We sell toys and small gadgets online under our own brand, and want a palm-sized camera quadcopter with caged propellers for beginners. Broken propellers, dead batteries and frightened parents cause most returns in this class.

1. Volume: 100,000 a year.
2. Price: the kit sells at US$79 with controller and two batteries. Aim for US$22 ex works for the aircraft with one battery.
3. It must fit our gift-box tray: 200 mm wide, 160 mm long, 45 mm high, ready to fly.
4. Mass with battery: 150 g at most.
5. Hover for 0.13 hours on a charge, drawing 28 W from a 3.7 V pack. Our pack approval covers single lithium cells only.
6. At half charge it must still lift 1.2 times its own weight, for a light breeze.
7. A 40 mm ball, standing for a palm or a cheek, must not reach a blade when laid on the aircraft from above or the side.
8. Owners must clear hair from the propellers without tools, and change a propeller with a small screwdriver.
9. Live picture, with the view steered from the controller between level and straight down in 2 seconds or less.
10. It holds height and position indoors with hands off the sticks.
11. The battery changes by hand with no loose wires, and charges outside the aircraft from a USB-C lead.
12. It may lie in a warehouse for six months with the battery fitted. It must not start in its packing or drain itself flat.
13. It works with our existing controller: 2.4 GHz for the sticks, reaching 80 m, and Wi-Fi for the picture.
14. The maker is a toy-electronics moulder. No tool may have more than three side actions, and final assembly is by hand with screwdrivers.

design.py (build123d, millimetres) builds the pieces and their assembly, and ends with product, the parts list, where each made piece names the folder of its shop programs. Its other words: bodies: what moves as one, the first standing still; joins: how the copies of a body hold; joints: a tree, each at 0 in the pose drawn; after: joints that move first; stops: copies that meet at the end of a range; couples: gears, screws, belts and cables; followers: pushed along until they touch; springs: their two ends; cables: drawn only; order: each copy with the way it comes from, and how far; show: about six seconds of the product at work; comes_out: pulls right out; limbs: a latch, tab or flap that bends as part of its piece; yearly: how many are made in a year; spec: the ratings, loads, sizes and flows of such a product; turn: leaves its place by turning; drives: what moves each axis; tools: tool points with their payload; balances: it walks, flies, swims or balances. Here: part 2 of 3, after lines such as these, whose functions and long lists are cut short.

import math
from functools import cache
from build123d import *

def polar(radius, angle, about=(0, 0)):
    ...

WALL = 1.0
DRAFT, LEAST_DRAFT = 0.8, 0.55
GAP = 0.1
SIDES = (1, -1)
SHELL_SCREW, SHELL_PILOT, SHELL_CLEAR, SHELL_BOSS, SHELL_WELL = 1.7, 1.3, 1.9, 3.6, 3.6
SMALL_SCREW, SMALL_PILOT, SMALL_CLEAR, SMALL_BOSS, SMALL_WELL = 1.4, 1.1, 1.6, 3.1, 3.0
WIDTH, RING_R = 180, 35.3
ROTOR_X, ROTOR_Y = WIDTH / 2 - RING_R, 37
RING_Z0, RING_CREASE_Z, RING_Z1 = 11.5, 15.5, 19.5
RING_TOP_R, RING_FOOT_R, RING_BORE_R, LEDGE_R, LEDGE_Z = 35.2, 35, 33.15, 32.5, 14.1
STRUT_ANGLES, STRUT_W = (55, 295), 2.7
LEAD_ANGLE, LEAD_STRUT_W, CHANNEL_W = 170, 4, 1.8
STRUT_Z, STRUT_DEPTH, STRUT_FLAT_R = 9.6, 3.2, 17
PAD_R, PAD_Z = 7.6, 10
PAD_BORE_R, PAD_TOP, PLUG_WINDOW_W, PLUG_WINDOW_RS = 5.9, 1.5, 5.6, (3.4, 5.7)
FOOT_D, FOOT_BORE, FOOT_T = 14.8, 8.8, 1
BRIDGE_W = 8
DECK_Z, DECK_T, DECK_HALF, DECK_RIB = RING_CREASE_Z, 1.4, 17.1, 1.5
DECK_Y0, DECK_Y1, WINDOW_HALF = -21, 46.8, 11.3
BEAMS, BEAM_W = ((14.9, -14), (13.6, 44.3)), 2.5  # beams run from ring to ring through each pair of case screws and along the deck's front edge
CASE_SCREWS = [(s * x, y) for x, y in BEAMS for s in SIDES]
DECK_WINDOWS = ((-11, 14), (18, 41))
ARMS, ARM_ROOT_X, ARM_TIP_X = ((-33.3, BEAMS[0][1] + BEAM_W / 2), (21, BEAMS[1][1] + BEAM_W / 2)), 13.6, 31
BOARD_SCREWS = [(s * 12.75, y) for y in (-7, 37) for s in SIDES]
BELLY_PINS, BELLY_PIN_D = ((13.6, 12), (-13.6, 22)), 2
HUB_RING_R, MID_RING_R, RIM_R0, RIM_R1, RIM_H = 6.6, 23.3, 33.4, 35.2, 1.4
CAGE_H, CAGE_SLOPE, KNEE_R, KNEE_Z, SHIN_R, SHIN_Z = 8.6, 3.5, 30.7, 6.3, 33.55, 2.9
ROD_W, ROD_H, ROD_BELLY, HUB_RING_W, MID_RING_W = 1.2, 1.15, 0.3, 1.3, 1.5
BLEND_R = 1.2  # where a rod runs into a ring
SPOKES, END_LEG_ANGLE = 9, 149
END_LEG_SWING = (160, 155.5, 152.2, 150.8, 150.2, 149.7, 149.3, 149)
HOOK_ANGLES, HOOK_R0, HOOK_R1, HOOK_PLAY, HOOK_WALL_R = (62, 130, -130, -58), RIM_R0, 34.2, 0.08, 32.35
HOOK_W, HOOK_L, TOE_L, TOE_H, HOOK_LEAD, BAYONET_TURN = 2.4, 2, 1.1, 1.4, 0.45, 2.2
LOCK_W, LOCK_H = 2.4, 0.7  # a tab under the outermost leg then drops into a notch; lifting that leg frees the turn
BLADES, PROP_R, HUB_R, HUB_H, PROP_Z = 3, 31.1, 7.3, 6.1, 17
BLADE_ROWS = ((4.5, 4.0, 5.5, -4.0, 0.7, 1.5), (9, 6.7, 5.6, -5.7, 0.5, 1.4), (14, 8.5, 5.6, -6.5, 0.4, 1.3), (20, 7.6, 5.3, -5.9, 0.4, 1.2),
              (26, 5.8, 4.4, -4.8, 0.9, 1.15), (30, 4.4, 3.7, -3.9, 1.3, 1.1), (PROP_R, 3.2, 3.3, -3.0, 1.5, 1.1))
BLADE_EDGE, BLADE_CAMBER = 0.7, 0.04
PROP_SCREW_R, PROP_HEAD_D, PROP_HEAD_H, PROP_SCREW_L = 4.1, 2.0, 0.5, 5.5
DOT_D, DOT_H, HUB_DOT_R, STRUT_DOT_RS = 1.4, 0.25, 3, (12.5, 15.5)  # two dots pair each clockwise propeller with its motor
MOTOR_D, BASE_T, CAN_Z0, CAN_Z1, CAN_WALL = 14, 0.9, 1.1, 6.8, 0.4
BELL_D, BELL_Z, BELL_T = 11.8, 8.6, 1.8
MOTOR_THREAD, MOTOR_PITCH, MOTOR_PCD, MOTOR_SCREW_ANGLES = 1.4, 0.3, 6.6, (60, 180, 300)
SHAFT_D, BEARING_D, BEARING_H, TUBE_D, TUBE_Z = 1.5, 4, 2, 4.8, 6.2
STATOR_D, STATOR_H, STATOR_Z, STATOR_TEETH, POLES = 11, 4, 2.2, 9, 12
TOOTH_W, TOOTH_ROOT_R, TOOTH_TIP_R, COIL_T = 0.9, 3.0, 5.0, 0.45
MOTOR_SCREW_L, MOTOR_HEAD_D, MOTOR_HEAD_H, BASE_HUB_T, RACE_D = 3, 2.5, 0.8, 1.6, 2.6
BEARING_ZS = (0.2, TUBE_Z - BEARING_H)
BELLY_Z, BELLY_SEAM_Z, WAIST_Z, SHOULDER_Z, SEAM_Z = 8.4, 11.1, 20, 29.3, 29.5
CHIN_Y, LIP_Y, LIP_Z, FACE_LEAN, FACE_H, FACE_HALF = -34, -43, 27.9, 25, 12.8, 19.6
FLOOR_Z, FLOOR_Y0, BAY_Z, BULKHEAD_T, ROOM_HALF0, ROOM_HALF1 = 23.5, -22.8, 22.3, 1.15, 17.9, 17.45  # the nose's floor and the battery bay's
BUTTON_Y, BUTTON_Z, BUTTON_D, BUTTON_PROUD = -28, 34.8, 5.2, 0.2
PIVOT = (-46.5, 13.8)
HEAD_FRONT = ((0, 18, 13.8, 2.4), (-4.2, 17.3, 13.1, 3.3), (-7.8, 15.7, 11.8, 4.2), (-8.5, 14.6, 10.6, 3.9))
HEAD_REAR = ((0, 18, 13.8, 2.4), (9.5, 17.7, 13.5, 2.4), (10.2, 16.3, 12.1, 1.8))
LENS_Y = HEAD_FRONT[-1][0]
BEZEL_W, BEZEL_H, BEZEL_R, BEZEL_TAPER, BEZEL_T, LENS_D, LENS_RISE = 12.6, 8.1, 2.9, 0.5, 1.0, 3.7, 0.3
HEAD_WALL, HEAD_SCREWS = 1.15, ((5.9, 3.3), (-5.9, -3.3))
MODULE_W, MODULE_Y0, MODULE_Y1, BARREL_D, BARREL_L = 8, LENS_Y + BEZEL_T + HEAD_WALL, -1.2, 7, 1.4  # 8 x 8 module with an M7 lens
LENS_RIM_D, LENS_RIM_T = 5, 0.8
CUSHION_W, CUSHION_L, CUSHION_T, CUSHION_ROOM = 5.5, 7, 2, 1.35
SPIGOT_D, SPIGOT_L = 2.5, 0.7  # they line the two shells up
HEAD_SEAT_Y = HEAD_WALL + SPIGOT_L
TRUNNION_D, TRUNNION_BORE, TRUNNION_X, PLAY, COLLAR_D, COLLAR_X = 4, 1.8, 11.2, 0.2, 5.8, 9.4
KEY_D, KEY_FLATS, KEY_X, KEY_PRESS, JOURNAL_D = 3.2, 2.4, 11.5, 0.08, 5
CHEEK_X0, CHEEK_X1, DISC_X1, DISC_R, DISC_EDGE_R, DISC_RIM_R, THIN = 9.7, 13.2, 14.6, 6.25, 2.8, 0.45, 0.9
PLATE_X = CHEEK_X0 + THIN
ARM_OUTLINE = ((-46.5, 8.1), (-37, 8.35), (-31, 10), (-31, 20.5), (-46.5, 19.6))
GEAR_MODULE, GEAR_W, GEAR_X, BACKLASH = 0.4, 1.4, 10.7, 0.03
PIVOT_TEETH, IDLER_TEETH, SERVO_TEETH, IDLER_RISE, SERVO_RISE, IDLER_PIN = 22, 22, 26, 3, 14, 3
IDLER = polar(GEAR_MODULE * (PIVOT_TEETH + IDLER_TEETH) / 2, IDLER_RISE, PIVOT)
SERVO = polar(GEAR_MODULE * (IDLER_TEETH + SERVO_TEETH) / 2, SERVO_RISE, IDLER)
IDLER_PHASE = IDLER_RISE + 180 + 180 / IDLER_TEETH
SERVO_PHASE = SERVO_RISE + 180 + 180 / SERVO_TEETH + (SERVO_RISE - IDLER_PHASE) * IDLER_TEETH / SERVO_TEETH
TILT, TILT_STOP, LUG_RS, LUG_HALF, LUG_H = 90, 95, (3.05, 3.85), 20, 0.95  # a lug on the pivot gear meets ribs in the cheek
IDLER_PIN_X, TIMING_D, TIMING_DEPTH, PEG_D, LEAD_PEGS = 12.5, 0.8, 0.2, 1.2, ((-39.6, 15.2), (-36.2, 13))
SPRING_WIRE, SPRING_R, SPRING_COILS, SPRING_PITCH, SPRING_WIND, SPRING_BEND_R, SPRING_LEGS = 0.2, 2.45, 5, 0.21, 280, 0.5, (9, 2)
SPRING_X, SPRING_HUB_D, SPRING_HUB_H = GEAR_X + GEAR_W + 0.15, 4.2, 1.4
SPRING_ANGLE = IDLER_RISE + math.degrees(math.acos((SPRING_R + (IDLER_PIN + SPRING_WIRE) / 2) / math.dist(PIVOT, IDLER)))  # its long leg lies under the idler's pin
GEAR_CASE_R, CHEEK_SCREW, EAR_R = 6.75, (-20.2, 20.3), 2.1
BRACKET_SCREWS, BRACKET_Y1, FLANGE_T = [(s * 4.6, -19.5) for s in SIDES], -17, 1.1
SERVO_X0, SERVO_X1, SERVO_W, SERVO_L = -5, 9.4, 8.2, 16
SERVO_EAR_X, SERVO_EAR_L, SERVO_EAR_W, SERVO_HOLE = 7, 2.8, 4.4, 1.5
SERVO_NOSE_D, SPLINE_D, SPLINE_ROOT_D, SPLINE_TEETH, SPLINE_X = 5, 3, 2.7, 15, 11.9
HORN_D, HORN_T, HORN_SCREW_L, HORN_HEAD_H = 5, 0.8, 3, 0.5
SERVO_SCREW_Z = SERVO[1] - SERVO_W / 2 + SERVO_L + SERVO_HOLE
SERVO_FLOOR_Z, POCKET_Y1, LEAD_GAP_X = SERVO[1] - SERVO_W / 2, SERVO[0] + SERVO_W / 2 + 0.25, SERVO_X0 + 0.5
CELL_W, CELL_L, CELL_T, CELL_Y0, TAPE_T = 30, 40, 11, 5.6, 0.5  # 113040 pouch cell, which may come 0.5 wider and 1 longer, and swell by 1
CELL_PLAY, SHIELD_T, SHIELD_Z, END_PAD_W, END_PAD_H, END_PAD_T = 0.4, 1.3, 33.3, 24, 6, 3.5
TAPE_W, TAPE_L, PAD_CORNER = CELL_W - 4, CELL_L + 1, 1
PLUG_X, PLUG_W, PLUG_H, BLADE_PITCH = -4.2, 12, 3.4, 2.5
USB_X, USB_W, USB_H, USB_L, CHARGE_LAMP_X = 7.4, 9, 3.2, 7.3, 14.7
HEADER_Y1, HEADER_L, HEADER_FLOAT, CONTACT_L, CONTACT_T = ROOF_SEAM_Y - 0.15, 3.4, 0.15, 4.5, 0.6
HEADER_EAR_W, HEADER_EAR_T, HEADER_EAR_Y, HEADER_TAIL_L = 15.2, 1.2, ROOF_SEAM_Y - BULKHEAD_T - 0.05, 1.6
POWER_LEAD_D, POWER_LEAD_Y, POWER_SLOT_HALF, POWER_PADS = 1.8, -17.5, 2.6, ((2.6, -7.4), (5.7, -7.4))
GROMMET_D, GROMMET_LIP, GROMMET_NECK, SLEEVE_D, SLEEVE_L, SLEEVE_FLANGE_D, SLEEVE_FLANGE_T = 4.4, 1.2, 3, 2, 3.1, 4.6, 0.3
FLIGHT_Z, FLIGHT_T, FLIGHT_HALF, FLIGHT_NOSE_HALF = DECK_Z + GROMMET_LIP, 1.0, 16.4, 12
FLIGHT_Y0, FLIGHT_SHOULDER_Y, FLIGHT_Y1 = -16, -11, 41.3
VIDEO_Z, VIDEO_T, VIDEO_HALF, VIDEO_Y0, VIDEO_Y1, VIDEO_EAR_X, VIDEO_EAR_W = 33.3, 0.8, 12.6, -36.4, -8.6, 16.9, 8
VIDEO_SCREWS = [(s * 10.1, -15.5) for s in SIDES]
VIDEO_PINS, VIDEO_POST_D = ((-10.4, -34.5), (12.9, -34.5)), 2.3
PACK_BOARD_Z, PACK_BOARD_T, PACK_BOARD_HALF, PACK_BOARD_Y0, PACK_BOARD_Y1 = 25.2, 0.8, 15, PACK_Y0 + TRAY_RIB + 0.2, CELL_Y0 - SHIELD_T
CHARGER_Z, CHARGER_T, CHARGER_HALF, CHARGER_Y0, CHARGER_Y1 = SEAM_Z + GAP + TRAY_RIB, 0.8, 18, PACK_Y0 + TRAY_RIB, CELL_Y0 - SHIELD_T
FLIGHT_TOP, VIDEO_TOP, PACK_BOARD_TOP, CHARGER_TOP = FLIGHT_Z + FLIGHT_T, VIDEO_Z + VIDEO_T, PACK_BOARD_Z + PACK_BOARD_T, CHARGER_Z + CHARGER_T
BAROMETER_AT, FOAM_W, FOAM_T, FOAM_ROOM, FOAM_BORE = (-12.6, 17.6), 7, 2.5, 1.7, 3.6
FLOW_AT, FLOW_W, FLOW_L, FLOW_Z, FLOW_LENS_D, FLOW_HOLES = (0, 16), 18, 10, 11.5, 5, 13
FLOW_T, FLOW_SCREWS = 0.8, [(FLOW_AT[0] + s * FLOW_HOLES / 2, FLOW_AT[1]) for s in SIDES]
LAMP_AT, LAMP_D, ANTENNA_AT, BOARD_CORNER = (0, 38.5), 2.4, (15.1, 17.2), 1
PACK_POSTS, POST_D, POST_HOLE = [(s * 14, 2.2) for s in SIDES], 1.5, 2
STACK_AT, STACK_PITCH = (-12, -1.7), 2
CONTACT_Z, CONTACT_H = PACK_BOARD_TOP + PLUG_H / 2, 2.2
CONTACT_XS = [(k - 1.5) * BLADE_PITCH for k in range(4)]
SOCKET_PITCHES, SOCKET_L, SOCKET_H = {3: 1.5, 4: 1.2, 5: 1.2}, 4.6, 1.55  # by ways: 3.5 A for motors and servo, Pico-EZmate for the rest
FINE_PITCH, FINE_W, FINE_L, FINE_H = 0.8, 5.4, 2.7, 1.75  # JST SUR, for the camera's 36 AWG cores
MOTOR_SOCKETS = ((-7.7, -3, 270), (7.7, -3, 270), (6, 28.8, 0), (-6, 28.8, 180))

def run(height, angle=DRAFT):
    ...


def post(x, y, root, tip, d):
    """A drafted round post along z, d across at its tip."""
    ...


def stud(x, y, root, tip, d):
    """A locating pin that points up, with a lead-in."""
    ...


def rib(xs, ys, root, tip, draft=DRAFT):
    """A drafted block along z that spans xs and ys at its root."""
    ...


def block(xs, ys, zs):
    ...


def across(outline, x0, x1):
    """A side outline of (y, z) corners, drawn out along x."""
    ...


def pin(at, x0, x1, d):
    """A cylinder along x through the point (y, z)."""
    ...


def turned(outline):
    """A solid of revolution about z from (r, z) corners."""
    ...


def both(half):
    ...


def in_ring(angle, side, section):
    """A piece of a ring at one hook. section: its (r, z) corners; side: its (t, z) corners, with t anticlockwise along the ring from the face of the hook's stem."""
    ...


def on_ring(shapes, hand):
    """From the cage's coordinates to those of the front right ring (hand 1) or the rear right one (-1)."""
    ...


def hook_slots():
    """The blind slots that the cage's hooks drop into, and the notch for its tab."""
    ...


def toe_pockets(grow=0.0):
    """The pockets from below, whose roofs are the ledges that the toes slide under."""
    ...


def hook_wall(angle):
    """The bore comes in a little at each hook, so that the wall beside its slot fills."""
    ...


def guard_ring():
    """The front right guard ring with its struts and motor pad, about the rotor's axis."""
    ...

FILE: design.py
def duct(hand):
    """The front right ring (hand 1) or the rear right one (-1), with the seats of its cage."""
    with BuildPart() as part:
        add(guard_ring() if hand > 0 else guard_ring().mirror(Plane.XZ))
        add(on_ring([hook_wall(angle) for angle in HOOK_ANGLES], hand))
        for cuts in (hook_slots(), toe_pockets()):
            add(on_ring(cuts, hand), mode=Mode.SUBTRACT)
        if hand > 0:
            add([post(*polar(r, STRUT_ANGLES[1]), STRUT_Z - 0.3, STRUT_Z + DOT_H, DOT_D) for r in STRUT_DOT_RS])
    return part.part.solid()


def on_frame(shape, hand):
    """A ring's shape at its rotor on the right, and turned half round at the rotor across from it."""
    right = shape.translate((ROTOR_X, -hand * ROTOR_Y, 0))
    return [right, right.rotate(Axis.Z, 180)]


ROTORS = [(s * ROTOR_X, t * ROTOR_Y) for s, t in ((-1, -1), (1, -1), (1, 1), (-1, 1))]


def make_frame():
    under = DECK_Z - DECK_T
    with BuildPart() as deck:
        with BuildSketch(Plane.XY.offset(DECK_Z)) as plan:
            with Locations((0, (DECK_Y0 + DECK_Y1) / 2)):
                Rectangle(2 * DECK_HALF, DECK_Y1 - DECK_Y0)
            chamfer(plan.vertices().group_by(Axis.Y)[-1], 1.2)
            for y0, y1 in ARMS:
                with Locations(*[(s * (ARM_ROOT_X + ARM_TIP_X) / 2, (y0 + y1) / 2) for s in SIDES]):
                    Rectangle(ARM_TIP_X - ARM_ROOT_X, y1 - y0)
            with Locations(*[(s * ROTOR_X, 0) for s in SIDES]):
                Rectangle(BRIDGE_W, 8)
        extrude(amount=RING_Z0 - DECK_Z, taper=DRAFT)
        # Cored from below, which leaves the beams, a rib round the edge and room for the leads
        with BuildSketch(Plane.XY.offset(RING_Z0 - 1)):
            for half, y0, y1 in ((DECK_HALF - DECK_RIB, ARMS[0][1], DECK_Y1 + 1), *((ARM_TIP_X, y0 + DECK_RIB, y1 - BEAM_W) for y0, y1 in ARMS)):
                with Locations((0, (y0 + y1) / 2)):
                    Rectangle(2 * half, y1 - y0)
            with Locations((0, BEAMS[1][1]), (0, DECK_Y0 + BEAM_W / 2)):
                Rectangle(2 * ARM_TIP_X, BEAM_W, mode=Mode.SUBTRACT)
        extrude(amount=under - RING_Z0 + 1, taper=DRAFT, mode=Mode.SUBTRACT)
        add([post(x, y, under + 0.5, RING_Z0, SHELL_BOSS + 0.3) for x, y in CASE_SCREWS])
        add([post(x, y, under + 0.5, RING_Z0, SMALL_BOSS) for x, y in BOARD_SCREWS])
        add([post(x, y, under + 0.5, FLOW_Z + FLOW_T, SMALL_BOSS) for x, y in FLOW_SCREWS])
        add([post(x, y, RING_Z0 - 1, DECK_Z + 1, SHELL_CLEAR) for x, y in CASE_SCREWS], mode=Mode.SUBTRACT)
        add([post(x, y, DECK_Z, RING_Z0 - 1, SMALL_PILOT - 0.1) for x, y in BOARD_SCREWS], mode=Mode.SUBTRACT)
        add([post(x, y, FLOW_Z, DECK_Z + 0.5, SMALL_PILOT - 0.1) for x, y in FLOW_SCREWS], mode=Mode.SUBTRACT)
        with BuildSketch(Plane.XY.offset(RING_Z0)):
            for y0, y1 in DECK_WINDOWS:
                with Locations((0, (y0 + y1) / 2)):
                    RectangleRounded(2 * WINDOW_HALF, y1 - y0, 2)
            with Locations((0, MOTOR_SOCKETS[-1][1])):
                RectangleRounded(2 * ARM_ROOT_X, 6, 1.5)
            with Locations((0, (DECK_Y0 + BEAMS[0][1] + BEAM_W / 2) / 2)):
                RectangleRounded(2 * POWER_SLOT_HALF, 3.1, 0.9)
        extrude(amount=DECK_Z - RING_Z0 + 1, taper=DRAFT, mode=Mode.SUBTRACT)
        add([post(x, y, RING_Z0, DECK_Z + 1, BELLY_PIN_D + GAP) for x, y in BELLY_PINS], mode=Mode.SUBTRACT)
        # The battery's leads come down through that slot and turn back under a bevel of the beam behind it
        y0, y1 = BEAMS[0][1] - BEAM_W / 2, BEAMS[0][1] + BEAM_W / 2
        add(across([(y0 - GAP, RING_Z0), (y1 - 0.5, RING_Z0), (y0 - GAP, RING_Z0 + 1.4)], -POWER_SLOT_HALF, POWER_PADS[1][0]), mode=Mode.SUBTRACT)
        add([Solid.make_cone(RING_FOOT_R - 1, RING_R - 0.3, 10, Plane((x, y, RING_Z0 - 3))) for x, y in ROTORS], mode=Mode.SUBTRACT)
    with BuildPart() as frame:
        for hand in SIDES:
            add(on_frame(duct(hand), hand))
        add(deck.part)
    return frame.part


def make_foot():
    """A self-adhesive ring, through which a driver reaches the motor's screws."""
    with BuildPart() as foot:
        with BuildSketch():
            Circle(FOOT_D / 2)
            Circle(FOOT_BORE / 2, mode=Mode.SUBTRACT)
        extrude(amount=FOOT_T)
    return foot.part


# ---------------------------------------------------------------- cage
def dome_z(r):
    """Height of the cage's straight spokes over its rim's underside."""
    return CAGE_H - run(1, CAGE_SLOPE) * (r - HUB_RING_R)


def dome_line(start_r=HUB_RING_R):
    """The line that every spoke follows from the hub ring down to the rim, in the xz plane."""
    with BuildLine(Plane.XZ, mode=Mode.PRIVATE) as line:
        spoke = Line((start_r, dome_z(start_r)), (MID_RING_R, dome_z(MID_RING_R)))
        shoulder = TangentArc(spoke @ 1, (KNEE_R, KNEE_Z), tangent=spoke % 1)
        knee = TangentArc(shoulder @ 1, (SHIN_R, SHIN_Z), tangent=shoulder % 1)
        PolarLine(knee @ 1, SHIN_Z - 0.5, direction=knee % 1)
    return line.wire()


def rod_section(width=ROD_W, height=ROD_H, belly=ROD_BELLY):
    """A rod's section: round on top, with its widest line low, where the mould parts."""
    with BuildSketch() as section:
        with Locations((0, height / 2 - belly)):
            Rectangle(width, height)
        fillet(section.vertices().group_by(Axis.Y)[-1], 0.42 * width)
        fillet(section.vertices().group_by(Axis.Y)[0], 0.2)
    return section.sketch.face()


def end_leg():
    """The leg beside the fuselage, which swings aside on its way down."""
    line, sections = dome_line(MID_RING_R - 1), []
    start = 1 / line.length
    spots = [start + (1 - start) * k / (len(END_LEG_SWING) - 1) for k in range(len(END_LEG_SWING))]
    points = [(line @ t).rotate(Axis.Z, a) for t, a in zip(spots, END_LEG_SWING)]
    for k, (t, a) in enumerate(zip(spots, END_LEG_SWING)):
        up = (line % t).cross(Vector(0, 1, 0)).rotate(Axis.Z, a)
        way = points[min(k + 1, len(points) - 1)] - points[max(k - 1, 0)]
        way -= up * way.dot(up)
        sections.append(Plane(points[k], x_dir=up.cross(way), z_dir=way) * rod_section(ROD_W - 0.06, ROD_H - 0.06, ROD_BELLY - 0.03).outer_wire())
    return Solid.make_loft(sections)


def blend(line, distance, way, half):
    """The two rounded webs with which a rod runs into a ring. The ring's middle lies at a distance along the rod's line, and its edge half further on."""
    t, x, y = distance / line.length, half - 0.2 + BLEND_R, ROD_W / 2 - 0.08 + BLEND_R
    hollow = turned([(0, -1), (BLEND_R, -1), (BLEND_R, 0.2), (BLEND_R + 0.75, 1.1), (0, 1.1)])
    web = block((0, x - 0.2), both(y - 0.2), (0.12 - ROD_BELLY, ROD_H - ROD_BELLY - 0.15)).cut(*[hollow.translate((x, s * y, 0)) for s in SIDES])
    return Plane(line @ t, x_dir=(line % t) * way, z_dir=(line % t).cross(Vector(0, 1, 0))) * web.solid()


def leg_foot(half):
    """The gusset with which a leg stands on the rim; it flares out to a half width."""
    r, top, y, z = RIM_R0 - 0.05, SHIN_Z + 0.2, ROD_W / 2 - 0.08 + BLEND_R, RIM_H - 0.05 + BLEND_R
    gusset = turned([(r, RIM_H - 0.3), (RIM_R1 - 0.4, RIM_H - 0.3), (r + 0.6, top), (r, top)]).intersect(block((0, RIM_R1), both(half), (0, top))).solid()
    return gusset.cut(*[hollow for s in SIDES for hollow in (pin((s * y, z), 0, RIM_R1, 2 * BLEND_R), block((0, RIM_R1), (s * (y - BLEND_R), s * y), (z, top)))])


def hook(angle):
    """A flat stem with a square toe, chamfered to find its slot."""
    foot, lean = -HOOK_L - TOE_H, run(HOOK_L + TOE_H, 0.6)
    side = [(0, 0), (0, -HOOK_L), (TOE_L, -HOOK_L), (TOE_L, foot + HOOK_LEAD), (TOE_L - HOOK_LEAD, foot), (HOOK_LEAD - HOOK_W, foot), (lean - HOOK_W, foot + HOOK_LEAD), (-HOOK_W, 0)]
    section = [(HOOK_R0, 0), (HOOK_R0 + lean, foot + HOOK_LEAD), (HOOK_R0 + 0.2, foot), (HOOK_R1 - 0.2, foot), (HOOK_R1 - lean, foot + HOOK_LEAD), (HOOK_R1, 0)]
    return in_ring(angle, side, section)


def make_cage():
    line = dome_line()
    start = Plane(line @ 0, x_dir=(0, 1, 0), z_dir=line % 0)
    spoke = Vector(MID_RING_R, 0, dome_z(MID_RING_R)) - line @ 0
    inner_blends = [blend(line, 0, 1, HUB_RING_W / 2), blend(line, spoke.length, -1, MID_RING_W / 2)]
    stub = Solid.extrude(start * rod_section(), spoke).fuse(*inner_blends)
    leg = Solid.sweep(start * rod_section(), line).fuse(*inner_blends, blend(line, spoke.length + 0.1, 1, MID_RING_W / 2 - 0.1), leg_foot(ROD_W / 2 + BLEND_R - 0.2))
    last_leg, rim_end = end_leg().fuse(leg_foot(ROD_W / 2 - 0.1).rotate(Axis.Z, END_LEG_ANGLE + 0.3)), END_LEG_ANGLE + 1.5
    with BuildPart() as cage:
        for r, width in ((HUB_RING_R, HUB_RING_W), (MID_RING_R, MID_RING_W)):
            with BuildSketch(Plane.XZ):
                with Locations((r, dome_z(r))):
                    add(rod_section(width, ROD_H + 0.2, ROD_BELLY + 0.1))
            revolve(axis=Axis.Z)
        with BuildSketch(Plane.XZ.rotated((0, 0, -rim_end))) as rim:
            with Locations(((RIM_R0 + RIM_R1) / 2, RIM_H / 2)):
                Rectangle(RIM_R1 - RIM_R0, RIM_H)
            fillet(rim.vertices().group_by(Axis.Y)[-1].sort_by(Axis.X)[-1], 0.5)
        revolve(axis=Axis.Z, revolution_arc=2 * rim_end)
        add([(stub if abs(k) == SPOKES // 2 else leg).rotate(Axis.Z, k * 360 / SPOKES) for k in range(-(SPOKES // 2), SPOKES // 2 + 1)])
        add([last_leg, last_leg.mirror(Plane.XZ)])
        add([hook(angle) for angle in HOOK_ANGLES])
        add(block((HOOK_R0 + 0.05, HOOK_R1), both(LOCK_W / 2), (-LOCK_H, 0.2)))
    return cage.part


# ---------------------------------------------------------------- propellers
def camber_line(row, hand):
    """Leading edge, crest and trailing edge of a blade's section."""
    x, lead_y, lead_z, trail_y, trail_z, _ = row
    lead, trail = Vector(x, hand * lead_y, lead_z), Vector(x, hand * trail_y, trail_z)
    return lead, (lead + trail) / 2 + Vector(0, 0, BLADE_CAMBER * (lead_y - trail_y)), trail


def propeller(hand):
    """hand 1 turns anticlockwise from above, -1 clockwise."""
    sections = []
    for row in BLADE_ROWS:
        lead, crest, trail = camber_line(row, hand)
        edge, thick = Vector(0, 0, BLADE_EDGE / 2), Vector(0, 0, row[-1] / 2)
        sections.append(Wire([Edge.make_three_point_arc(lead + edge, crest + thick, trail + edge), Edge.make_line(trail + edge, trail - edge),
                              Edge.make_three_point_arc(trail - edge, crest - thick, lead - edge), Edge.make_line(lead - edge, lead + edge)]))
    blade, seat = Solid.make_loft(sections), BELL_Z + PAD_Z - PROP_Z
    with BuildPart() as prop:
        Cone(HUB_R, HUB_R - run(HUB_H, LEAST_DRAFT), HUB_H, align=(Align.CENTER, Align.CENTER, Align.MIN))
        add([blade.rotate(Axis.Z, k * 360 / BLADES) for k in range(BLADES)])
        # The hub is a cap over the bell, with one bar across it for the shaft and the screws
        add(post(0, 0, 0, HUB_H - 1.2, BELL_D + 0.3).cut(rib(both(1.75), both(HUB_R), HUB_H, seat)), mode=Mode.SUBTRACT)
        with Locations((0, 0, HUB_H)):
            Hole(SHAFT_D / 2 + 0.02)  # a push fit, which centres the propeller
            with Locations((0, PROP_SCREW_R), (0, -PROP_SCREW_R)):
                CounterBoreHole(MOTOR_THREAD / 2 + 0.05, PROP_HEAD_D / 2 + GAP, PROP_HEAD_H + GAP)
        if hand < 0:
            add([post(s * HUB_DOT_R, 0, HUB_H - 0.3, HUB_H + DOT_H, DOT_D) for s in SIDES])
    return prop.part


def make_propeller_ccw():
    return propeller(1)


def make_propeller_cw():
    return propeller(-1)


# ---------------------------------------------------------------- camera
def head_body(rows, inset=0.0, past=0.0):
    """One half of the camera's housing, or the room inside it."""
    way, end = math.copysign(1, rows[-1][0]), rows[-1][0]
    with BuildPart() as body:
        for y, width, height, radius in rows:
            with BuildSketch(Plane.XZ.offset(-(y or -way * past))):
                RectangleRounded(width - 2 * inset, height - 2 * inset, radius - inset)
        loft(ruled=True)
        if inset:
            floor = inset + (BEZEL_T if way < 0 else 0)
            split(bisect_by=Plane((0, end - way * floor, 0), z_dir=(0, -way, 0)))
    return body.part.solid()


def trunnions():
    """A thrust collar on each side, and the hollow stub for the lead on the left."""
    side = HEAD_FRONT[0][1] / 2 - 0.5
    with BuildPart() as stubs:
        add([pin((0, 0), s * side, s * COLLAR_X, COLLAR_D) for s in SIDES])
        add(pin((0, 0), -side, -TRUNNION_X, TRUNNION_D))
    return stubs.part


def key(x0, x1, grow=0.0, lead=0.3):
    """The stub with two flats that the pivot gear is pressed on. All of it belongs to the front shell."""
    r, flat = KEY_D / 2 + grow, KEY_FLATS / 2 + grow
    shank = turned([(0, x0), (r, x0), (r, x1 - lead), (r - lead, x1), (0, x1)]).rotate(Axis.Y, 90)
    flats = Face(Wire.make_polygon([(x, s * y, -r - 1) for s in SIDES for x, y in ((x0, flat), (x1 - lead, flat), (x1, flat - lead))[::s]]))
    return shank.intersect(Solid.extrude(flats, (0, 0, 2 * r + 2))).solid()


def along_y(shape):
    """Turns a shape that was drawn along z so that z runs along y; its y then runs down."""
    return shape.rotate(Axis.X, -90)


def bezel_outline(grow=0.0):
    with BuildSketch() as outline:
        top, foot = BEZEL_W / 2 + BEZEL_TAPER / 2, BEZEL_W / 2 - BEZEL_TAPER
        Polygon((-foot, -BEZEL_H / 2), (foot, -BEZEL_H / 2), (top, BEZEL_H / 2), (-top, BEZEL_H / 2), align=None)
        fillet(outline.vertices(), BEZEL_R)
        if grow:
            offset(amount=grow)
    return outline.sketch.face()


def make_camera_front():
    with BuildPart() as shell:
        add(head_body(HEAD_FRONT))
        add(trunnions().split(Plane.XZ, Keep.TOP))
        with BuildPart(mode=Mode.PRIVATE) as room:
            add(head_body(HEAD_FRONT, HEAD_WALL, 0.01))
            add([along_y(post(x, -z, LENS_Y, 0.5, SMALL_BOSS)) for x, z in HEAD_SCREWS], mode=Mode.SUBTRACT)
            add([along_y(rib((x, math.copysign(10, x)), (-z, math.copysign(8, -z)), LENS_Y, 0.5)) for x, z in HEAD_SCREWS], mode=Mode.SUBTRACT)
            # Four ribs that hold the camera module square
            holder = block((MODULE_W / 2 + GAP, 10), (LENS_Y, MODULE_Y0 + 2.9), both(HEAD_WALL / 2))
            add([holder.rotate(Axis.Y, 90 * k).translate((0, 0, LENS_RISE)) for k in range(4)], mode=Mode.SUBTRACT)
        add(room.part, mode=Mode.SUBTRACT)
        add([key(HEAD_FRONT[0][1] / 2 - HEAD_WALL + GAP, KEY_X), *[along_y(stud(x, -z, 0, SPIGOT_L, SPIGOT_D)) for x, z in HEAD_SCREWS]])
        with BuildSketch(Plane.XZ.offset(-LENS_Y)):
            with Locations((0, LENS_RISE)):
                add(bezel_outline(GAP))
        extrude(amount=-BEZEL_T, mode=Mode.SUBTRACT)
        add(along_y(post(0, -LENS_RISE, MODULE_Y0 + 1, LENS_Y, LENS_D + 0.2)), mode=Mode.SUBTRACT)
        add([along_y(post(x, -z, SPIGOT_L, -4.2, SMALL_PILOT - 0.1)) for x, z in HEAD_SCREWS], mode=Mode.SUBTRACT)
        add(pin((0, 0), -20, -5, TRUNNION_BORE), mode=Mode.SUBTRACT)
    return shell.part


def make_camera_rear():
    back = HEAD_REAR[-1][0]
    with BuildPart() as shell:
        add(head_body(HEAD_REAR))
        add(trunnions().split(Plane.XZ, Keep.BOTTOM))
        with BuildPart(mode=Mode.PRIVATE) as room:
            add(head_body(HEAD_REAR, HEAD_WALL, 0.01))
            add([along_y(post(x, -z, back, -0.5, SMALL_WELL + 2.1)) for x, z in HEAD_SCREWS], mode=Mode.SUBTRACT)
            add([along_y(rib((x, math.copysign(10, x)), (-z, math.copysign(8, -z)), back, -0.5)) for x, z in HEAD_SCREWS], mode=Mode.SUBTRACT)
        add(room.part, mode=Mode.SUBTRACT)
        # Two ribs that press the camera module home through its foam
        add([along_y(rib(both(2.4), (s * 2.6 - LENS_RISE - 0.7, s * 2.6 - LENS_RISE + 0.7), back - 0.5, MODULE_Y1 + CUSHION_ROOM)) for s in SIDES])
        # Wells of the two screws, the seats of the front shell's spigots, and a notch for its key
        for x, z in HEAD_SCREWS:
            holes = (post(x, -z, back + 1, HEAD_SEAT_Y, SMALL_WELL - 0.1), post(x, -z, 3, -1, SMALL_CLEAR), post(x, -z, -1, SPIGOT_L + 0.05, SPIGOT_D + 0.06))
            add([along_y(hole) for hole in holes], mode=Mode.SUBTRACT)
        add(key(HEAD_FRONT[0][1] / 2 - HEAD_WALL - GAP, KEY_X, GAP), mode=Mode.SUBTRACT)
        add(pin((0, 0), -20, -5, TRUNNION_BORE), mode=Mode.SUBTRACT)
    return shell.part


def make_lens_bezel():
    with BuildPart() as bezel:
        with BuildSketch():
            add(bezel_outline())
        extrude(amount=BEZEL_T + 0.2)
        chamfer(bezel.edges().group_by(Axis.Z)[-1], 0.3)
        Hole(LENS_D / 2 + GAP)
    return bezel.part


def cheek_outline(inset=0.0):
    """The gear case from the side: the round cheek, its arm, and the case of the servo's gear."""
    with BuildSketch() as outline:
        Polygon(*ARM_OUTLINE, align=None)
        for centre, radius in ((PIVOT, DISC_R), (SERVO, GEAR_CASE_R)):
            with Locations(centre):
                Circle(radius)
        if inset:
            offset(amount=-inset)
    return outline.sketch.face()


def ear_outline():
    with BuildSketch() as ear:
        with Locations((CHEEK_SCREW[0] - 2, CHEEK_SCREW[1])):
            SlotCenterToCenter(4, 2 * EAR_R)
    return ear.sketch.face()


def sideways(face, x0, x1):
    return Solid.extrude(Plane.YZ.offset(x0) * face, (x1 - x0, 0, 0))


def cheek_hollow(grow=0.0):
    """The room in the round cheek: for the spring and the lug on the right, for the loop of the camera's lead on the left."""
    inner, roof = CHEEK_X1 - THIN, DISC_X1 - THIN + grow
    section = [(0, inner - 1), (5.1 + grow, inner - 1), (5.1 + grow, inner + grow), (4.6 + grow, roof - 0.55), (3.8 + grow / 2, roof), (0, roof)]
    return turned(section).rotate(Axis.Y, 90).translate((0, *PIVOT))


def cheek(right):
    """A cheek as it lies on the right: a cup over the bracket's plate."""
    inner = CHEEK_X1 - THIN
    with BuildPart() as arm:
        add(across(ARM_OUTLINE, CHEEK_X0, CHEEK_X1))
        fillet(arm.edges().group_by(Axis.X)[-1].filter_by(Axis.Z, reverse=True), 0.8)
        add(turned([(0, CHEEK_X0), (GEAR_CASE_R, CHEEK_X0), (GEAR_CASE_R, CHEEK_X1 - 0.6), (GEAR_CASE_R - 0.4, CHEEK_X1), (0, CHEEK_X1)]).rotate(Axis.Y, 90).translate((0, *SERVO)))
    with BuildPart() as disc:
        add(pin(PIVOT, CHEEK_X0, DISC_X1, 2 * DISC_R))
        fillet(disc.edges().sort_by(Axis.X)[-1], DISC_EDGE_R)
        fillet(disc.edges().sort_by(Axis.X)[0], DISC_RIM_R)
    with BuildPart() as cup:
        add([arm.part, disc.part, sideways(ear_outline(), PLATE_X, PLATE_X + WALL)])
        add(sideways(cheek_outline(THIN), 5, inner), mode=Mode.SUBTRACT)
        add(sideways(Face(ear_outline().outer_wire().offset_2d(GAP)), 5, PLATE_X), mode=Mode.SUBTRACT)
        add(pin(CHEEK_SCREW, 5, 20, SMALL_CLEAR), mode=Mode.SUBTRACT)
        add(cheek_hollow(), mode=Mode.SUBTRACT)
        if right:
            # Room for the spring's leg, the idler's pin and the servo gear's screw
            with BuildSketch(Plane.YZ.offset(inner)):
                with Locations((Vector(PIVOT) + Vector(IDLER)) / 2):
                    SlotCenterToCenter(math.dist(PIVOT, IDLER), IDLER_PIN + 2, rotation=IDLER_RISE)
            extrude(amount=IDLER_PIN_X + 0.05 - inner, mode=Mode.SUBTRACT)
            add(pin(SERVO, 5, 20, HORN_D + 0.8), mode=Mode.SUBTRACT)
            # The ribs that stop the pivot gear's lug
            for s in SIDES:
                stop = block((inner, DISC_X1), (LUG_RS[0] + 0.15, DISC_R), (0, -s * 0.8)).intersect(disc.part.translate((-0.4, -PIVOT[0], -PIVOT[1]))).solid()
                add(stop.rotate(Axis.X, s * (180 - LUG_HALF - TILT_STOP)).translate((0, *PIVOT)).intersect(cheek_hollow(0.3)).solid())
            add(block((5, PLATE_X + 0.05), (SERVO[0] - 2.9, SERVO[0] + 2.9), (SERVO[1], 40)), mode=Mode.SUBTRACT)
        else:
            # A rib keeps the trunnion down in the plate's slot
            tongue = block((CHEEK_X0, DISC_X1), (PIVOT[0] - 0.7, PIVOT[0] + 0.7), (PIVOT[1] + 1.2, PIVOT[1] + DISC_R - 0.7))
            add(tongue.intersect(disc.part.translate((-0.3, 0, 0))).solid().cut(pin(PIVOT, 5, 20, TRUNNION_D + PLAY)))
    return cup.part


def make_cheek_right():
    return cheek(True)


def make_cheek_left():
    with BuildPart() as left:
        add(cheek(False).mirror(Plane.YZ))
    return left.part

def between_plates(grow=0.0):
    """The room between the bracket's side plates, which opens upward ahead of the pocket's back wall and downward behind it."""
    with BuildPart() as room:
        for y0, y1, half, at_z, way in ((-70, POCKET_Y1 + 0.5, CHEEK_X0 - 0.02, SERVO_SCREW_Z + 2, 1), (POCKET_Y1 + 0.5, 10, CHEEK_X0 - 0.15, FLOOR_Z - WALL, -1)):
            corners = [(s * (half + grow + way * (z - at_z) * run(1, 0.6)), y0, z) for s, z in ((-1, -10), (1, -10), (1, 50), (-1, 50))]
            add(Solid.extrude(Face(Wire.make_polygon(corners)), (0, y1 - y0, 0)))
    return room.part


def boss_groove(grow=0.0):
    """The mark of the steel that reaches up the right plate to the servo's boss."""
    under_boss = SERVO_SCREW_Z - 1.4
    return rib((SERVO_EAR_X + 0.4, CHEEK_X0 - 0.04 + run(under_boss) + grow), (SERVO[0] - 1.95 - grow, SERVO[0] + 1.95 + grow), 0, under_boss + grow)


def make_camera_bracket():
    """It carries the head, the servo and both cheeks."""
    top = FLOOR_Z - WALL
    with BuildPart() as bracket:
        # Side plates, the right one with a tower
        add([sideways(cheek_outline(THIN + GAP), *both(PLATE_X)), sideways(ear_outline(), *both(PLATE_X))])
        add(across([(SERVO[0] - 2.8, SERVO[1]), (SERVO[0] + 2.8, SERVO[1]), (SERVO[0] + 2.8, top + 1), (SERVO[0] + 1.6, SERVO_SCREW_Z + 1.4),
                    (SERVO[0] - 1.6, SERVO_SCREW_Z + 1.4), (SERVO[0] - 2.8, top + 1)], 0, PLATE_X))
        add(between_plates(), mode=Mode.SUBTRACT)
        # The left trunnion drops into a slot. On the right the key drops through a narrower one into a bore, where the pivot gear's hub then locks it in
        for x, slot, bore in ((-20, TRUNNION_D + PLAY, TRUNNION_D + PLAY), (20, KEY_FLATS + PLAY, JOURNAL_D + GAP)):
            add(block((0, x), (PIVOT[0] - slot / 2, PIVOT[0] + slot / 2), (PIVOT[1], 40)), mode=Mode.SUBTRACT)
            add(pin(PIVOT, 0, x, bore), mode=Mode.SUBTRACT)
        # The idler's pin, and two pegs that hold the camera's lead while the left cheek goes on
        add([pin(IDLER, PLATE_X - 0.3, IDLER_PIN_X, IDLER_PIN), *[pin(at, 0.3 - PLATE_X, THIN + GAP - CHEEK_X1, PEG_D) for at in LEAD_PEGS]])
        add(pin(IDLER, PLATE_X, 20, IDLER_PIN - 2 * THIN), mode=Mode.SUBTRACT)
        # Back plate, servo pocket and the flange that is screwed under the hull's floor
        with BuildPart(mode=Mode.PRIVATE) as pocket:
            width = both(CHEEK_X0 - 0.03)
            add(across([(CHIN_Y - 0.1, BELLY_Z + 0.6), (CHIN_Y + 1.1, BELLY_Z + 0.6), (CHIN_Y + 0.95, 20.3), (CHIN_Y + 0.05, 20.3)], *width))
            add(block(width, (CHIN_Y + 0.5, POCKET_Y1 + 0.5), (SERVO_FLOOR_Z - WALL, SERVO_FLOOR_Z)))
            add(across([(POCKET_Y1 - 0.15, SERVO_FLOOR_Z - WALL), (POCKET_Y1 + 0.9, SERVO_FLOOR_Z - WALL), (POCKET_Y1 + 1.05, top - FLANGE_T),
                        (BRACKET_Y1, top - FLANGE_T), (BRACKET_Y1, top), (POCKET_Y1, top)], *width))
            # The servo's lower ear drops through the floor, the link lead passes on the left, and the battery's leads at the back
            add(block(both(POWER_SLOT_HALF - 0.2), (POWER_LEAD_Y - POWER_LEAD_D / 2 - 0.2, 0), (top - 2, top + 1)), mode=Mode.SUBTRACT)
            add(block((SERVO_EAR_X - 4.5, 20), (SERVO[0] - SERVO_EAR_W / 2 - GAP, SERVO[0] + SERVO_EAR_W / 2 + GAP), (5, SERVO[1])), mode=Mode.SUBTRACT)
            add(block((-20, LEAD_GAP_X), (SERVO[0] - 2, POCKET_Y1 + 2), (5, SERVO[1] - 1.5)), mode=Mode.SUBTRACT)
        add(pocket.part)
        add([post(x, y, top - 2, top + 1, SHELL_CLEAR) for x, y in BRACKET_SCREWS], mode=Mode.SUBTRACT)
        for s in SIDES:
            add(block((s * 6.4, s * CHEEK_X0), (CHEEK_SCREW[0] - 1.5, CHEEK_SCREW[0] + 1.5), (CHEEK_SCREW[1] - 1.5, top - 0.5)))
            add(pin(CHEEK_SCREW, s * 7, s * 20, SMALL_PILOT), mode=Mode.SUBTRACT)
        # Boss for the servo's upper ear
        add(block((SERVO_EAR_X + 1, PLATE_X + 1.2), (SERVO[0] - 1.5, SERVO[0] + 1.5), (SERVO_SCREW_Z - 1.4, SERVO_SCREW_Z + 1.4)))
        add([pin((SERVO[0], SERVO_SCREW_Z), 0, 20, SMALL_PILOT), pin(SERVO, 0, 20, SERVO_NOSE_D + GAP), boss_groove()], mode=Mode.SUBTRACT)
        # Way for the camera's lead, in from the left cheek
        add(block((-20, -5), (SERVO[0] - 4, SERVO[0] + 1), (SERVO[1] - 2, 40)), mode=Mode.SUBTRACT)
    return bracket.part


def gear(teeth, phase, marks):
    """An involute spur gear with a pressure angle of 20 degrees; one tooth's middle lies at phase. Its teeth are chamfered on the side that goes on first,
    and dimples at the angles marks face their mates' when the camera is level and the servo centred."""
    pitch = GEAR_MODULE * teeth / 2
    base, tip, root = pitch * math.cos(math.radians(20)), pitch + GEAR_MODULE, pitch - 1.25 * GEAR_MODULE

    def involute(r):
        angle = math.acos(base / r)
        return math.degrees(math.tan(angle) - angle)

    def half(r):
        return 90 / teeth - math.degrees(BACKLASH / 2 / pitch) + involute(pitch) - involute(max(r, base))

    with BuildPart() as wheel:
        with BuildSketch():
            with BuildLine():
                for k in range(teeth):
                    middle = phase + k * 360 / teeth
                    for s in SIDES:
                        Line(polar(root, middle + s * half(root)), polar(base, middle + s * half(base)))
                        ThreePointArc(*[polar(r, middle + s * half(r)) for r in (base, pitch, tip)])
                    Line(polar(tip, middle - half(tip)), polar(tip, middle + half(tip)))
                    Line(polar(root, middle + half(root)), polar(root, middle + 360 / teeth - half(root)))
            make_face()
        extrude(amount=GEAR_W)
        add(turned([(tip - 0.3, 0), (tip + 0.3, 0), (tip + 0.3, 0.6)]), mode=Mode.SUBTRACT)
        with Locations(*[(*polar(root - 0.7, angle), GEAR_W) for angle in marks]):
            Hole(TIMING_D / 2, TIMING_DEPTH)
    return wheel.part


def make_pivot_gear():
    """Its inner hub is the camera's journal; the spring sits on the outer one, with its short leg against a step."""
    journal, hub, end, seat = JOURNAL_D / 2, SPRING_HUB_D / 2, GEAR_W + SPRING_HUB_H, COLLAR_X - GEAR_X
    with BuildPart() as wheel:
        add(gear(PIVOT_TEETH, IDLER_RISE, [IDLER_RISE]))
        with BuildSketch(Plane.XZ):
            Polygon((0, seat), (journal - 0.2, seat), (journal, seat + 0.2), (journal, GEAR_W / 2), (hub, GEAR_W / 2), (hub, end), (0, end), align=None)
        revolve(axis=Axis.Z)
        with BuildSketch(Plane.XZ.rotated((0, 0, 180 - LUG_HALF))):
            with Locations((LUG_RS[0], GEAR_W)):
                Rectangle(LUG_RS[1] - LUG_RS[0], LUG_H, align=Align.MIN)
        revolve(axis=Axis.Z, revolution_arc=2 * LUG_HALF)
        add(key(seat, KEY_X - GEAR_X + 0.3, -KEY_PRESS / 2, 0.1).rotate(Axis.Y, -90).rotate(Axis.Z, 90), mode=Mode.SUBTRACT)
        step = SPRING_X + SPRING_COILS * SPRING_PITCH - SPRING_WIRE - GEAR_X
        add(block(both(hub + 0.2), (SPRING_BEND_R - SPRING_WIRE / 2, hub + 0.2), (step, end)).rotate(Axis.Z, SPRING_ANGLE), mode=Mode.SUBTRACT)
    return wheel.part


def make_idler_gear():
    bore = (IDLER_PIN + GAP) / 2
    with BuildPart() as wheel:
        add(gear(IDLER_TEETH, IDLER_PHASE, [IDLER_RISE + 180, SERVO_RISE]))
        add(turned([(0, 0), (bore + 0.3, 0), (bore, 0.3), (bore, GEAR_W), (0, GEAR_W)]), mode=Mode.SUBTRACT)
    return wheel.part


def spline_outline():
    """The 15-tooth, 3 mm output spline of 2 g servos."""
    with BuildSketch() as outline:
        corners = ((SPLINE_ROOT_D / 2, -0.4), (SPLINE_D / 2, -0.1), (SPLINE_D / 2, 0.1), (SPLINE_ROOT_D / 2, 0.4))
        Polygon(*[polar(r, (k + part) * 360 / SPLINE_TEETH) for k in range(SPLINE_TEETH) for r, part in corners], align=None)
    return outline.sketch.face()


def make_servo_gear():
    """It takes the place of the servo's horn, and is held by the horn's screw."""
    floor = SPLINE_X - GEAR_X
    with BuildPart() as wheel:
        add(gear(SERVO_TEETH, SERVO_PHASE, [SERVO_RISE + 180]))
        add(post(0, 0, floor, floor + HORN_T, HORN_D))
        with BuildSketch():
            add(spline_outline())
        extrude(amount=floor, mode=Mode.SUBTRACT)
        add(turned([(0, 0), (SPLINE_D / 2 + 0.15, 0), (SPLINE_ROOT_D / 2 - 0.1, 0.3), (0, 0.3)]), mode=Mode.SUBTRACT)
        Hole(SMALL_CLEAR / 2)
    return wheel.part


def make_tilt_spring():
    """A torsion spring as it sits with the camera level."""
    wire, length, (long_leg, short_leg) = SPRING_WIRE / 2, SPRING_COILS * SPRING_PITCH, SPRING_LEGS
    with BuildLine() as tail:
        hook_start = JernArc((SPRING_R, 0), (0, 1), SPRING_BEND_R, 90)
        PolarLine(hook_start @ 1, short_leg, 180)
    with BuildPart() as spring:
        add(ring(2 * SPRING_R - SPRING_WIRE, 2 * SPRING_R + SPRING_WIRE, -wire, length + wire))
        add(Solid.make_cylinder(0.98 * wire, long_leg, Plane((SPRING_R, 0, 0), z_dir=(0, -1, 0))))
        add(Solid.sweep(Plane((SPRING_R, 0, 0), z_dir=(0, 1, 0)) * Face(Wire.make_circle(0.98 * wire)), tail.wire()).translate((0, 0, length)))
    return spring.part


# ---------------------------------------------------------------- boards and die-cut pads
def flight_outline():
    right = [(FLIGHT_NOSE_HALF, FLIGHT_Y0), (FLIGHT_NOSE_HALF, FLIGHT_SHOULDER_Y), (FLIGHT_HALF, FLIGHT_SHOULDER_Y), (FLIGHT_HALF, FLIGHT_Y1)]
    return [*right, *[(-x, y) for x, y in reversed(right)]]


def video_outline():
    ear_y = BUTTON_Y + VIDEO_EAR_W / 2
    return [(VIDEO_EAR_X, VIDEO_Y0), (VIDEO_EAR_X, ear_y), (VIDEO_HALF, ear_y), (VIDEO_HALF, VIDEO_Y1), (-VIDEO_HALF, VIDEO_Y1), (-VIDEO_HALF, VIDEO_Y0)]


def pack_outline():
    return [(s * PACK_BOARD_HALF, y) for s, y in ((1, PACK_BOARD_Y0), (1, PACK_BOARD_Y1), (-1, PACK_BOARD_Y1), (-1, PACK_BOARD_Y0))]


def charger_outline():
    return [(s * CHARGER_HALF, y) for s, y in ((1, CHARGER_Y0), (1, CHARGER_Y1), (-1, CHARGER_Y1), (-1, CHARGER_Y0))]


def bare_board(outline, thickness, holes=(), hole_d=0.0):
    with BuildPart() as board:
        with BuildSketch() as plan:
            Polygon(*outline, align=None)
            fillet(plan.vertices(), BOARD_CORNER)
            for at in holes:
                with Locations(at):
                    Circle(hole_d / 2, mode=Mode.SUBTRACT)
        extrude(amount=thickness)
    return board.part


def make_flight_board():
    return bare_board(flight_outline(), FLIGHT_T, BOARD_SCREWS, GROMMET_NECK)


def make_video_board():
    return bare_board(video_outline(), VIDEO_T, [*VIDEO_SCREWS, *VIDEO_PINS], SMALL_CLEAR)


def make_protection_board():
    return bare_board(pack_outline(), PACK_BOARD_T)


def make_charging_board():
    return bare_board(charger_outline(), CHARGER_T, PACK_POSTS, POST_HOLE)


def pad(width, length, thickness, bore=0.0):
    with BuildPart() as cut:
        with BuildSketch():
            RectangleRounded(width, length, PAD_CORNER)
            if bore:
                Circle(bore / 2, mode=Mode.SUBTRACT)
        extrude(amount=thickness)
    return cut.part


def make_barometer_foam():
    """An open-cell collar round the barometer; the hull's collar squeezes it by a third, so that no draught reaches the sensor."""
    return pad(FOAM_W, FOAM_W, FOAM_T, FOAM_BORE)


def make_camera_foam():
    return pad(CUSHION_W, CUSHION_L, CUSHION_T)


def make_cell_pad():
    """It takes up the cell's tolerance in length, and cushions its end."""
    return pad(END_PAD_W, END_PAD_H, END_PAD_T)


def make_cell_tape():
    return pad(TAPE_W, TAPE_L, TAPE_T)


# ---------------------------------------------------------------- bought units
def ring(inner_d, outer_d, z0, z1):
    with BuildPart() as part:
        with BuildSketch(Plane.XY.offset(z0)):
            Circle(outer_d / 2)
            Circle(inner_d / 2, mode=Mode.SUBTRACT)
        extrude(amount=z1 - z0)
    return part.part


def make_motor_base():
    seat, low, high = BEARING_D / 2, BEARING_ZS[0] + BEARING_H, BEARING_ZS[1]
    with BuildPart() as base:
        with BuildSketch(Plane.XZ):
            Polygon((seat, 0), (MOTOR_D / 2, 0), (MOTOR_D / 2, BASE_T), (4.6, BASE_T), (4.6, BASE_HUB_T), (TUBE_D / 2, BASE_HUB_T), (TUBE_D / 2, TUBE_Z),
                    (seat, TUBE_Z), (seat, high), (seat - 0.3, high), (seat - 0.3, low), (seat, low), align=None)
        revolve(axis=Axis.Z)
        with Locations(*[(*polar(MOTOR_PCD / 2, a), BASE_HUB_T) for a in MOTOR_SCREW_ANGLES]):
            Hole(MOTOR_THREAD / 2, BASE_HUB_T)
        add(block((2.8, PAD_BORE_R), both(CHANNEL_W / 2), (0, BASE_HUB_T)), mode=Mode.SUBTRACT)
    return base.part


def make_motor_stator():
    with BuildPart() as stator:
        with BuildSketch(Plane.XY.offset(STATOR_Z)):
            Circle(STATOR_D / 2)
            Circle(TOOTH_TIP_R + 0.1, mode=Mode.SUBTRACT)
            with PolarLocations(STATOR_D / 2, STATOR_TEETH, 180 / STATOR_TEETH):
                Rectangle(2, 0.8, mode=Mode.SUBTRACT)
            with PolarLocations(4, STATOR_TEETH):
                Rectangle(2.6, TOOTH_W)
            Circle(TOOTH_ROOT_R)
            Circle(TUBE_D / 2, mode=Mode.SUBTRACT)
        extrude(amount=STATOR_H)
    return stator.part


def make_motor_winding():
    """Nine coils, joined in star by a ring of wire under the stator."""
    with BuildPart() as coil:
        with BuildSketch(Plane.YZ.offset(TOOTH_ROOT_R + 0.05)):
            with Locations((0, STATOR_Z + STATOR_H / 2)):
                RectangleRounded(TOOTH_W + 1.2, STATOR_H + 2 * COIL_T, 0.7)
                Rectangle(TOOTH_W, STATOR_H, mode=Mode.SUBTRACT)
        extrude(amount=TOOTH_TIP_R - TOOTH_ROOT_R - 0.1)
    with BuildPart() as winding:
        with PolarLocations(0, STATOR_TEETH):
            add(coil.part)
        add(ring(2 * TOOTH_ROOT_R - 0.4, 2 * TOOTH_ROOT_R + 0.6, STATOR_Z - COIL_T + 0.1, STATOR_Z - 0.05))
    return winding.part


def make_motor_bearing_outer():
    return ring(RACE_D + 0.1, BEARING_D, 0, BEARING_H)


def make_motor_bearing_inner():
    return ring(SHAFT_D, RACE_D, 0, BEARING_H)


def make_motor_bell():
    r, web, shaft, tip = MOTOR_D / 2, BELL_Z - BELL_T, SHAFT_D / 2, BELL_Z + 3.2
    with BuildPart() as bell:
        with BuildSketch(Plane.XZ):
            Polygon((0, -0.5), (shaft, -0.5), (shaft, -0.1), (shaft - 0.2, -0.1), (shaft - 0.2, BEARING_ZS[0]), (shaft, BEARING_ZS[0]), (shaft, TUBE_Z), (1.1, TUBE_Z),
                    (1.1, web), (5.3, web), (5.6, CAN_Z1 - CAN_WALL), (r - CAN_WALL, CAN_Z1 - CAN_WALL), (r - CAN_WALL, CAN_Z0), (r, CAN_Z0), (r, CAN_Z1),
                    (BELL_D / 2, CAN_Z1), (BELL_D / 2, BELL_Z - 0.3), (BELL_D / 2 - 0.3, BELL_Z), (shaft, BELL_Z), (shaft, tip - 0.3), (shaft - 0.3, tip), (0, tip), align=None)
        revolve(axis=Axis.Z)
        with Locations((0, 0, BELL_Z)):
            with PolarLocations(PROP_SCREW_R, 2, 90):
                Hole(MOTOR_THREAD / 2, BELL_T)
            with PolarLocations(PROP_SCREW_R, 2):
                Hole(1.1, BELL_T)
    return bell.part


def make_motor_magnets():
    with BuildPart() as magnets:
        add(ring(STATOR_D + 0.4, MOTOR_D - 2 * CAN_WALL, STATOR_Z - 0.2, STATOR_Z + STATOR_H))
        with PolarLocations(STATOR_D / 2, POLES):
            Box(1.4, 0.4, 20, mode=Mode.SUBTRACT)
    return magnets.part


def make_motor_clip():
    with BuildPart() as clip:
        add(ring(SHAFT_D - 0.4, RACE_D, -0.1, BEARING_ZS[0]))
        add(block((0, 2), both(0.45), (-1, 1)), mode=Mode.SUBTRACT)
    return clip.part


def make_servo_case():
    """Drawn along x, about its output."""
    z0, z1 = -SERVO_W / 2, SERVO_L - SERVO_W / 2
    with BuildPart() as case:
        add(block((SERVO_X0, SERVO_X1), both(SERVO_W / 2), (z0, z1)))
        chamfer(case.edges().filter_by(Axis.X), 0.5)
        add(block((SERVO_EAR_X, SERVO_EAR_X + 1), both(SERVO_EAR_W / 2), (z0 - SERVO_EAR_L, z1 + SERVO_EAR_L)))
        add(pin((0, 0), SERVO_X1, PLATE_X - GAP, SERVO_NOSE_D))
        add([pin((0, z), 0, SERVO_X1, SMALL_CLEAR) for z in (z0 - SERVO_HOLE, z1 + SERVO_HOLE)], mode=Mode.SUBTRACT)
        add(pin((0, 0), SERVO_X1 - 3, 20, SPLINE_D + 0.06), mode=Mode.SUBTRACT)
    return case.part


def make_servo_output():
    with BuildPart() as output:
        add([pin((0, 0), SERVO_X1 - 3, GEAR_X - GAP, SPLINE_D), sideways(spline_outline(), GEAR_X - GAP, SPLINE_X)])
        add(pin((0, 0), SPLINE_X - HORN_SCREW_L, 20, MOTOR_THREAD), mode=Mode.SUBTRACT)
    return output.part


def make_camera_module():
    """It looks along z, and is measured from the tilt axis."""
    with BuildPart() as module:
        with BuildSketch(Plane.XY.offset(-MODULE_Y1)):
            Rectangle(MODULE_W, MODULE_W)
        extrude(amount=MODULE_Y1 - MODULE_Y0 - BARREL_L)
        with BuildSketch(Plane.XY.offset(-MODULE_Y0)):
            Circle(BARREL_D / 2)
        extrude(amount=-BARREL_L)
        with Locations((0, 0, -MODULE_Y0)):
            Hole(LENS_RIM_D / 2, LENS_RIM_T)
    return module.part


def make_camera_lens():
    with BuildPart() as lens:
        with BuildSketch(Plane.XZ):
            with BuildLine():
                Polyline((0, 0.3 - LENS_Y), (0, -MODULE_Y0 - LENS_RIM_T), (LENS_RIM_D / 2, -MODULE_Y0 - LENS_RIM_T), (LENS_RIM_D / 2, -MODULE_Y0),
                         (LENS_D / 2, -MODULE_Y0), (LENS_D / 2, -LENS_Y - 0.1))
                TangentArc((0, 0.3 - LENS_Y), (LENS_D / 2, -LENS_Y - 0.1), tangent=(1, 0))
            make_face()
        revolve(axis=Axis.Z)
    return lens.part


def make_flow_sensor():
    with BuildPart() as sensor:
        with BuildSketch():
            RectangleRounded(FLOW_W, FLOW_L, 1)
            with GridLocations(FLOW_HOLES, 0, 2, 1):
                Circle(SMALL_CLEAR / 2, mode=Mode.SUBTRACT)
        extrude(amount=FLOW_T)
        add([block(both(3.5), both(3.5), (-1.8, 0)), Solid.make_cylinder(FLOW_LENS_D / 2, FLOW_Z - BELLY_Z - 1, Plane((0, 0, BELLY_Z + 0.3 - FLOW_Z)))])
    return sensor.part


def make_cell():
    with BuildPart() as cell:
        Box(CELL_W, CELL_L, CELL_T, align=(Align.CENTER, Align.CENTER, Align.MIN))
        fillet(cell.edges().filter_by(Axis.Y), 1.5)
    return cell.part


def make_battery_header():
    """A panel header: four blades, two for each pole, two ears, and a solder tail for each pole."""
    ear_y = HEADER_EAR_Y - HEADER_Y1
    with BuildPart() as header:
        add([block(both(PLUG_W / 2), (-HEADER_L, 0), both(PLUG_H / 2)), block(both(HEADER_EAR_W / 2), (ear_y - HEADER_EAR_T, ear_y), both(PLUG_H / 2))])
        add([block((x - CONTACT_T / 2, x + CONTACT_T / 2), (0, CONTACT_L), both(CONTACT_H / 2)) for x in CONTACT_XS])
        add([along_y(post(s * BLADE_PITCH, 0, -HEADER_L, -HEADER_L - HEADER_TAIL_L, CONTACT_H)) for s in SIDES])
    return header.part


def make_battery_socket():
    with BuildPart() as socket:
        add(block(both(PLUG_W / 2), (0, CONTACT_L + 1), (0, PLUG_H)))
        add([block((x - CONTACT_T / 2, x + CONTACT_T / 2), (0, CONTACT_L), (0.5, PLUG_H - 0.5)) for x in CONTACT_XS], mode=Mode.SUBTRACT)
    return socket.part


def make_usb_socket():
    """A USB-C socket that stands on z = 0, with its mouth at y = 0."""
    with BuildPart() as socket:
        for wall, depth, mode in ((0, USB_L, Mode.ADD), (0.3, USB_L - 1, Mode.SUBTRACT)):
            with BuildSketch(Plane.XZ):
                with Locations((0, USB_H / 2)):
                    RectangleRounded(USB_W - 2 * wall, USB_H - 2 * wall, 1.5 - wall)
            extrude(amount=-depth, mode=mode)
        add(block(both(3.3), (0.7, USB_L - 0.5), (USB_H / 2 - 0.35, USB_H / 2 + 0.35)))
    return socket.part


def make_stacking_header():
    with BuildPart() as header:
        Box(STACK_PITCH, 3 * STACK_PITCH, STACK_PITCH, align=(Align.CENTER, Align.CENTER, Align.MIN))
        with GridLocations(0, STACK_PITCH, 1, 3):
            Box(0.5, 0.5, CHARGER_Z - PACK_BOARD_TOP, align=(Align.CENTER, Align.CENTER, Align.MIN))
    return header.part


def plug_body(ways):
    """A low plug with its keying shoulders; it hangs under z = 0 and its leads leave along x."""
    half = ways * SOCKET_PITCHES[ways] / 2
    with BuildPart() as plug:
        add([block((0.9 - SOCKET_L / 2, SOCKET_L / 2), both(half), (-0.25, -SOCKET_H)), block((0.9 - SOCKET_L / 2, 0.5), both(half + 0.4), (-0.25, -SOCKET_H))])
    return plug.part


def socket_body(ways):
    with BuildPart() as socket:
        add(block(both(SOCKET_L / 2), both(ways * SOCKET_PITCHES[ways] / 2 + 0.95), (0, -SOCKET_H)))
        add(plug_body(ways), mode=Mode.SUBTRACT)
    return socket.part


def make_socket_3_way():
    return socket_body(3)


def make_socket_4_way():
    return socket_body(4)


def make_socket_5_way():
    return socket_body(5)


def make_plug_3_way():
    return plug_body(3)


def make_plug_4_way():
    return plug_body(4)


def make_plug_5_way():
    return plug_body(5)


def make_camera_plug():
    """A JST SUR plug; its leads leave along x."""
    with BuildPart() as plug:
        add([block((0.7 - FINE_L / 2, FINE_L / 2), both(2 * FINE_PITCH + 0.3), (0.3, FINE_H - 0.3)), block((FINE_L / 2, FINE_L / 2 + 0.7), both(FINE_W / 2 - 0.3), (0.3, FINE_H))])
    return plug.part


def make_camera_socket():
    with BuildPart() as socket:
        add(block(both(FINE_L / 2), both(FINE_W / 2), (0, FINE_H)))
        add(make_camera_plug(), mode=Mode.SUBTRACT)
    return socket.part
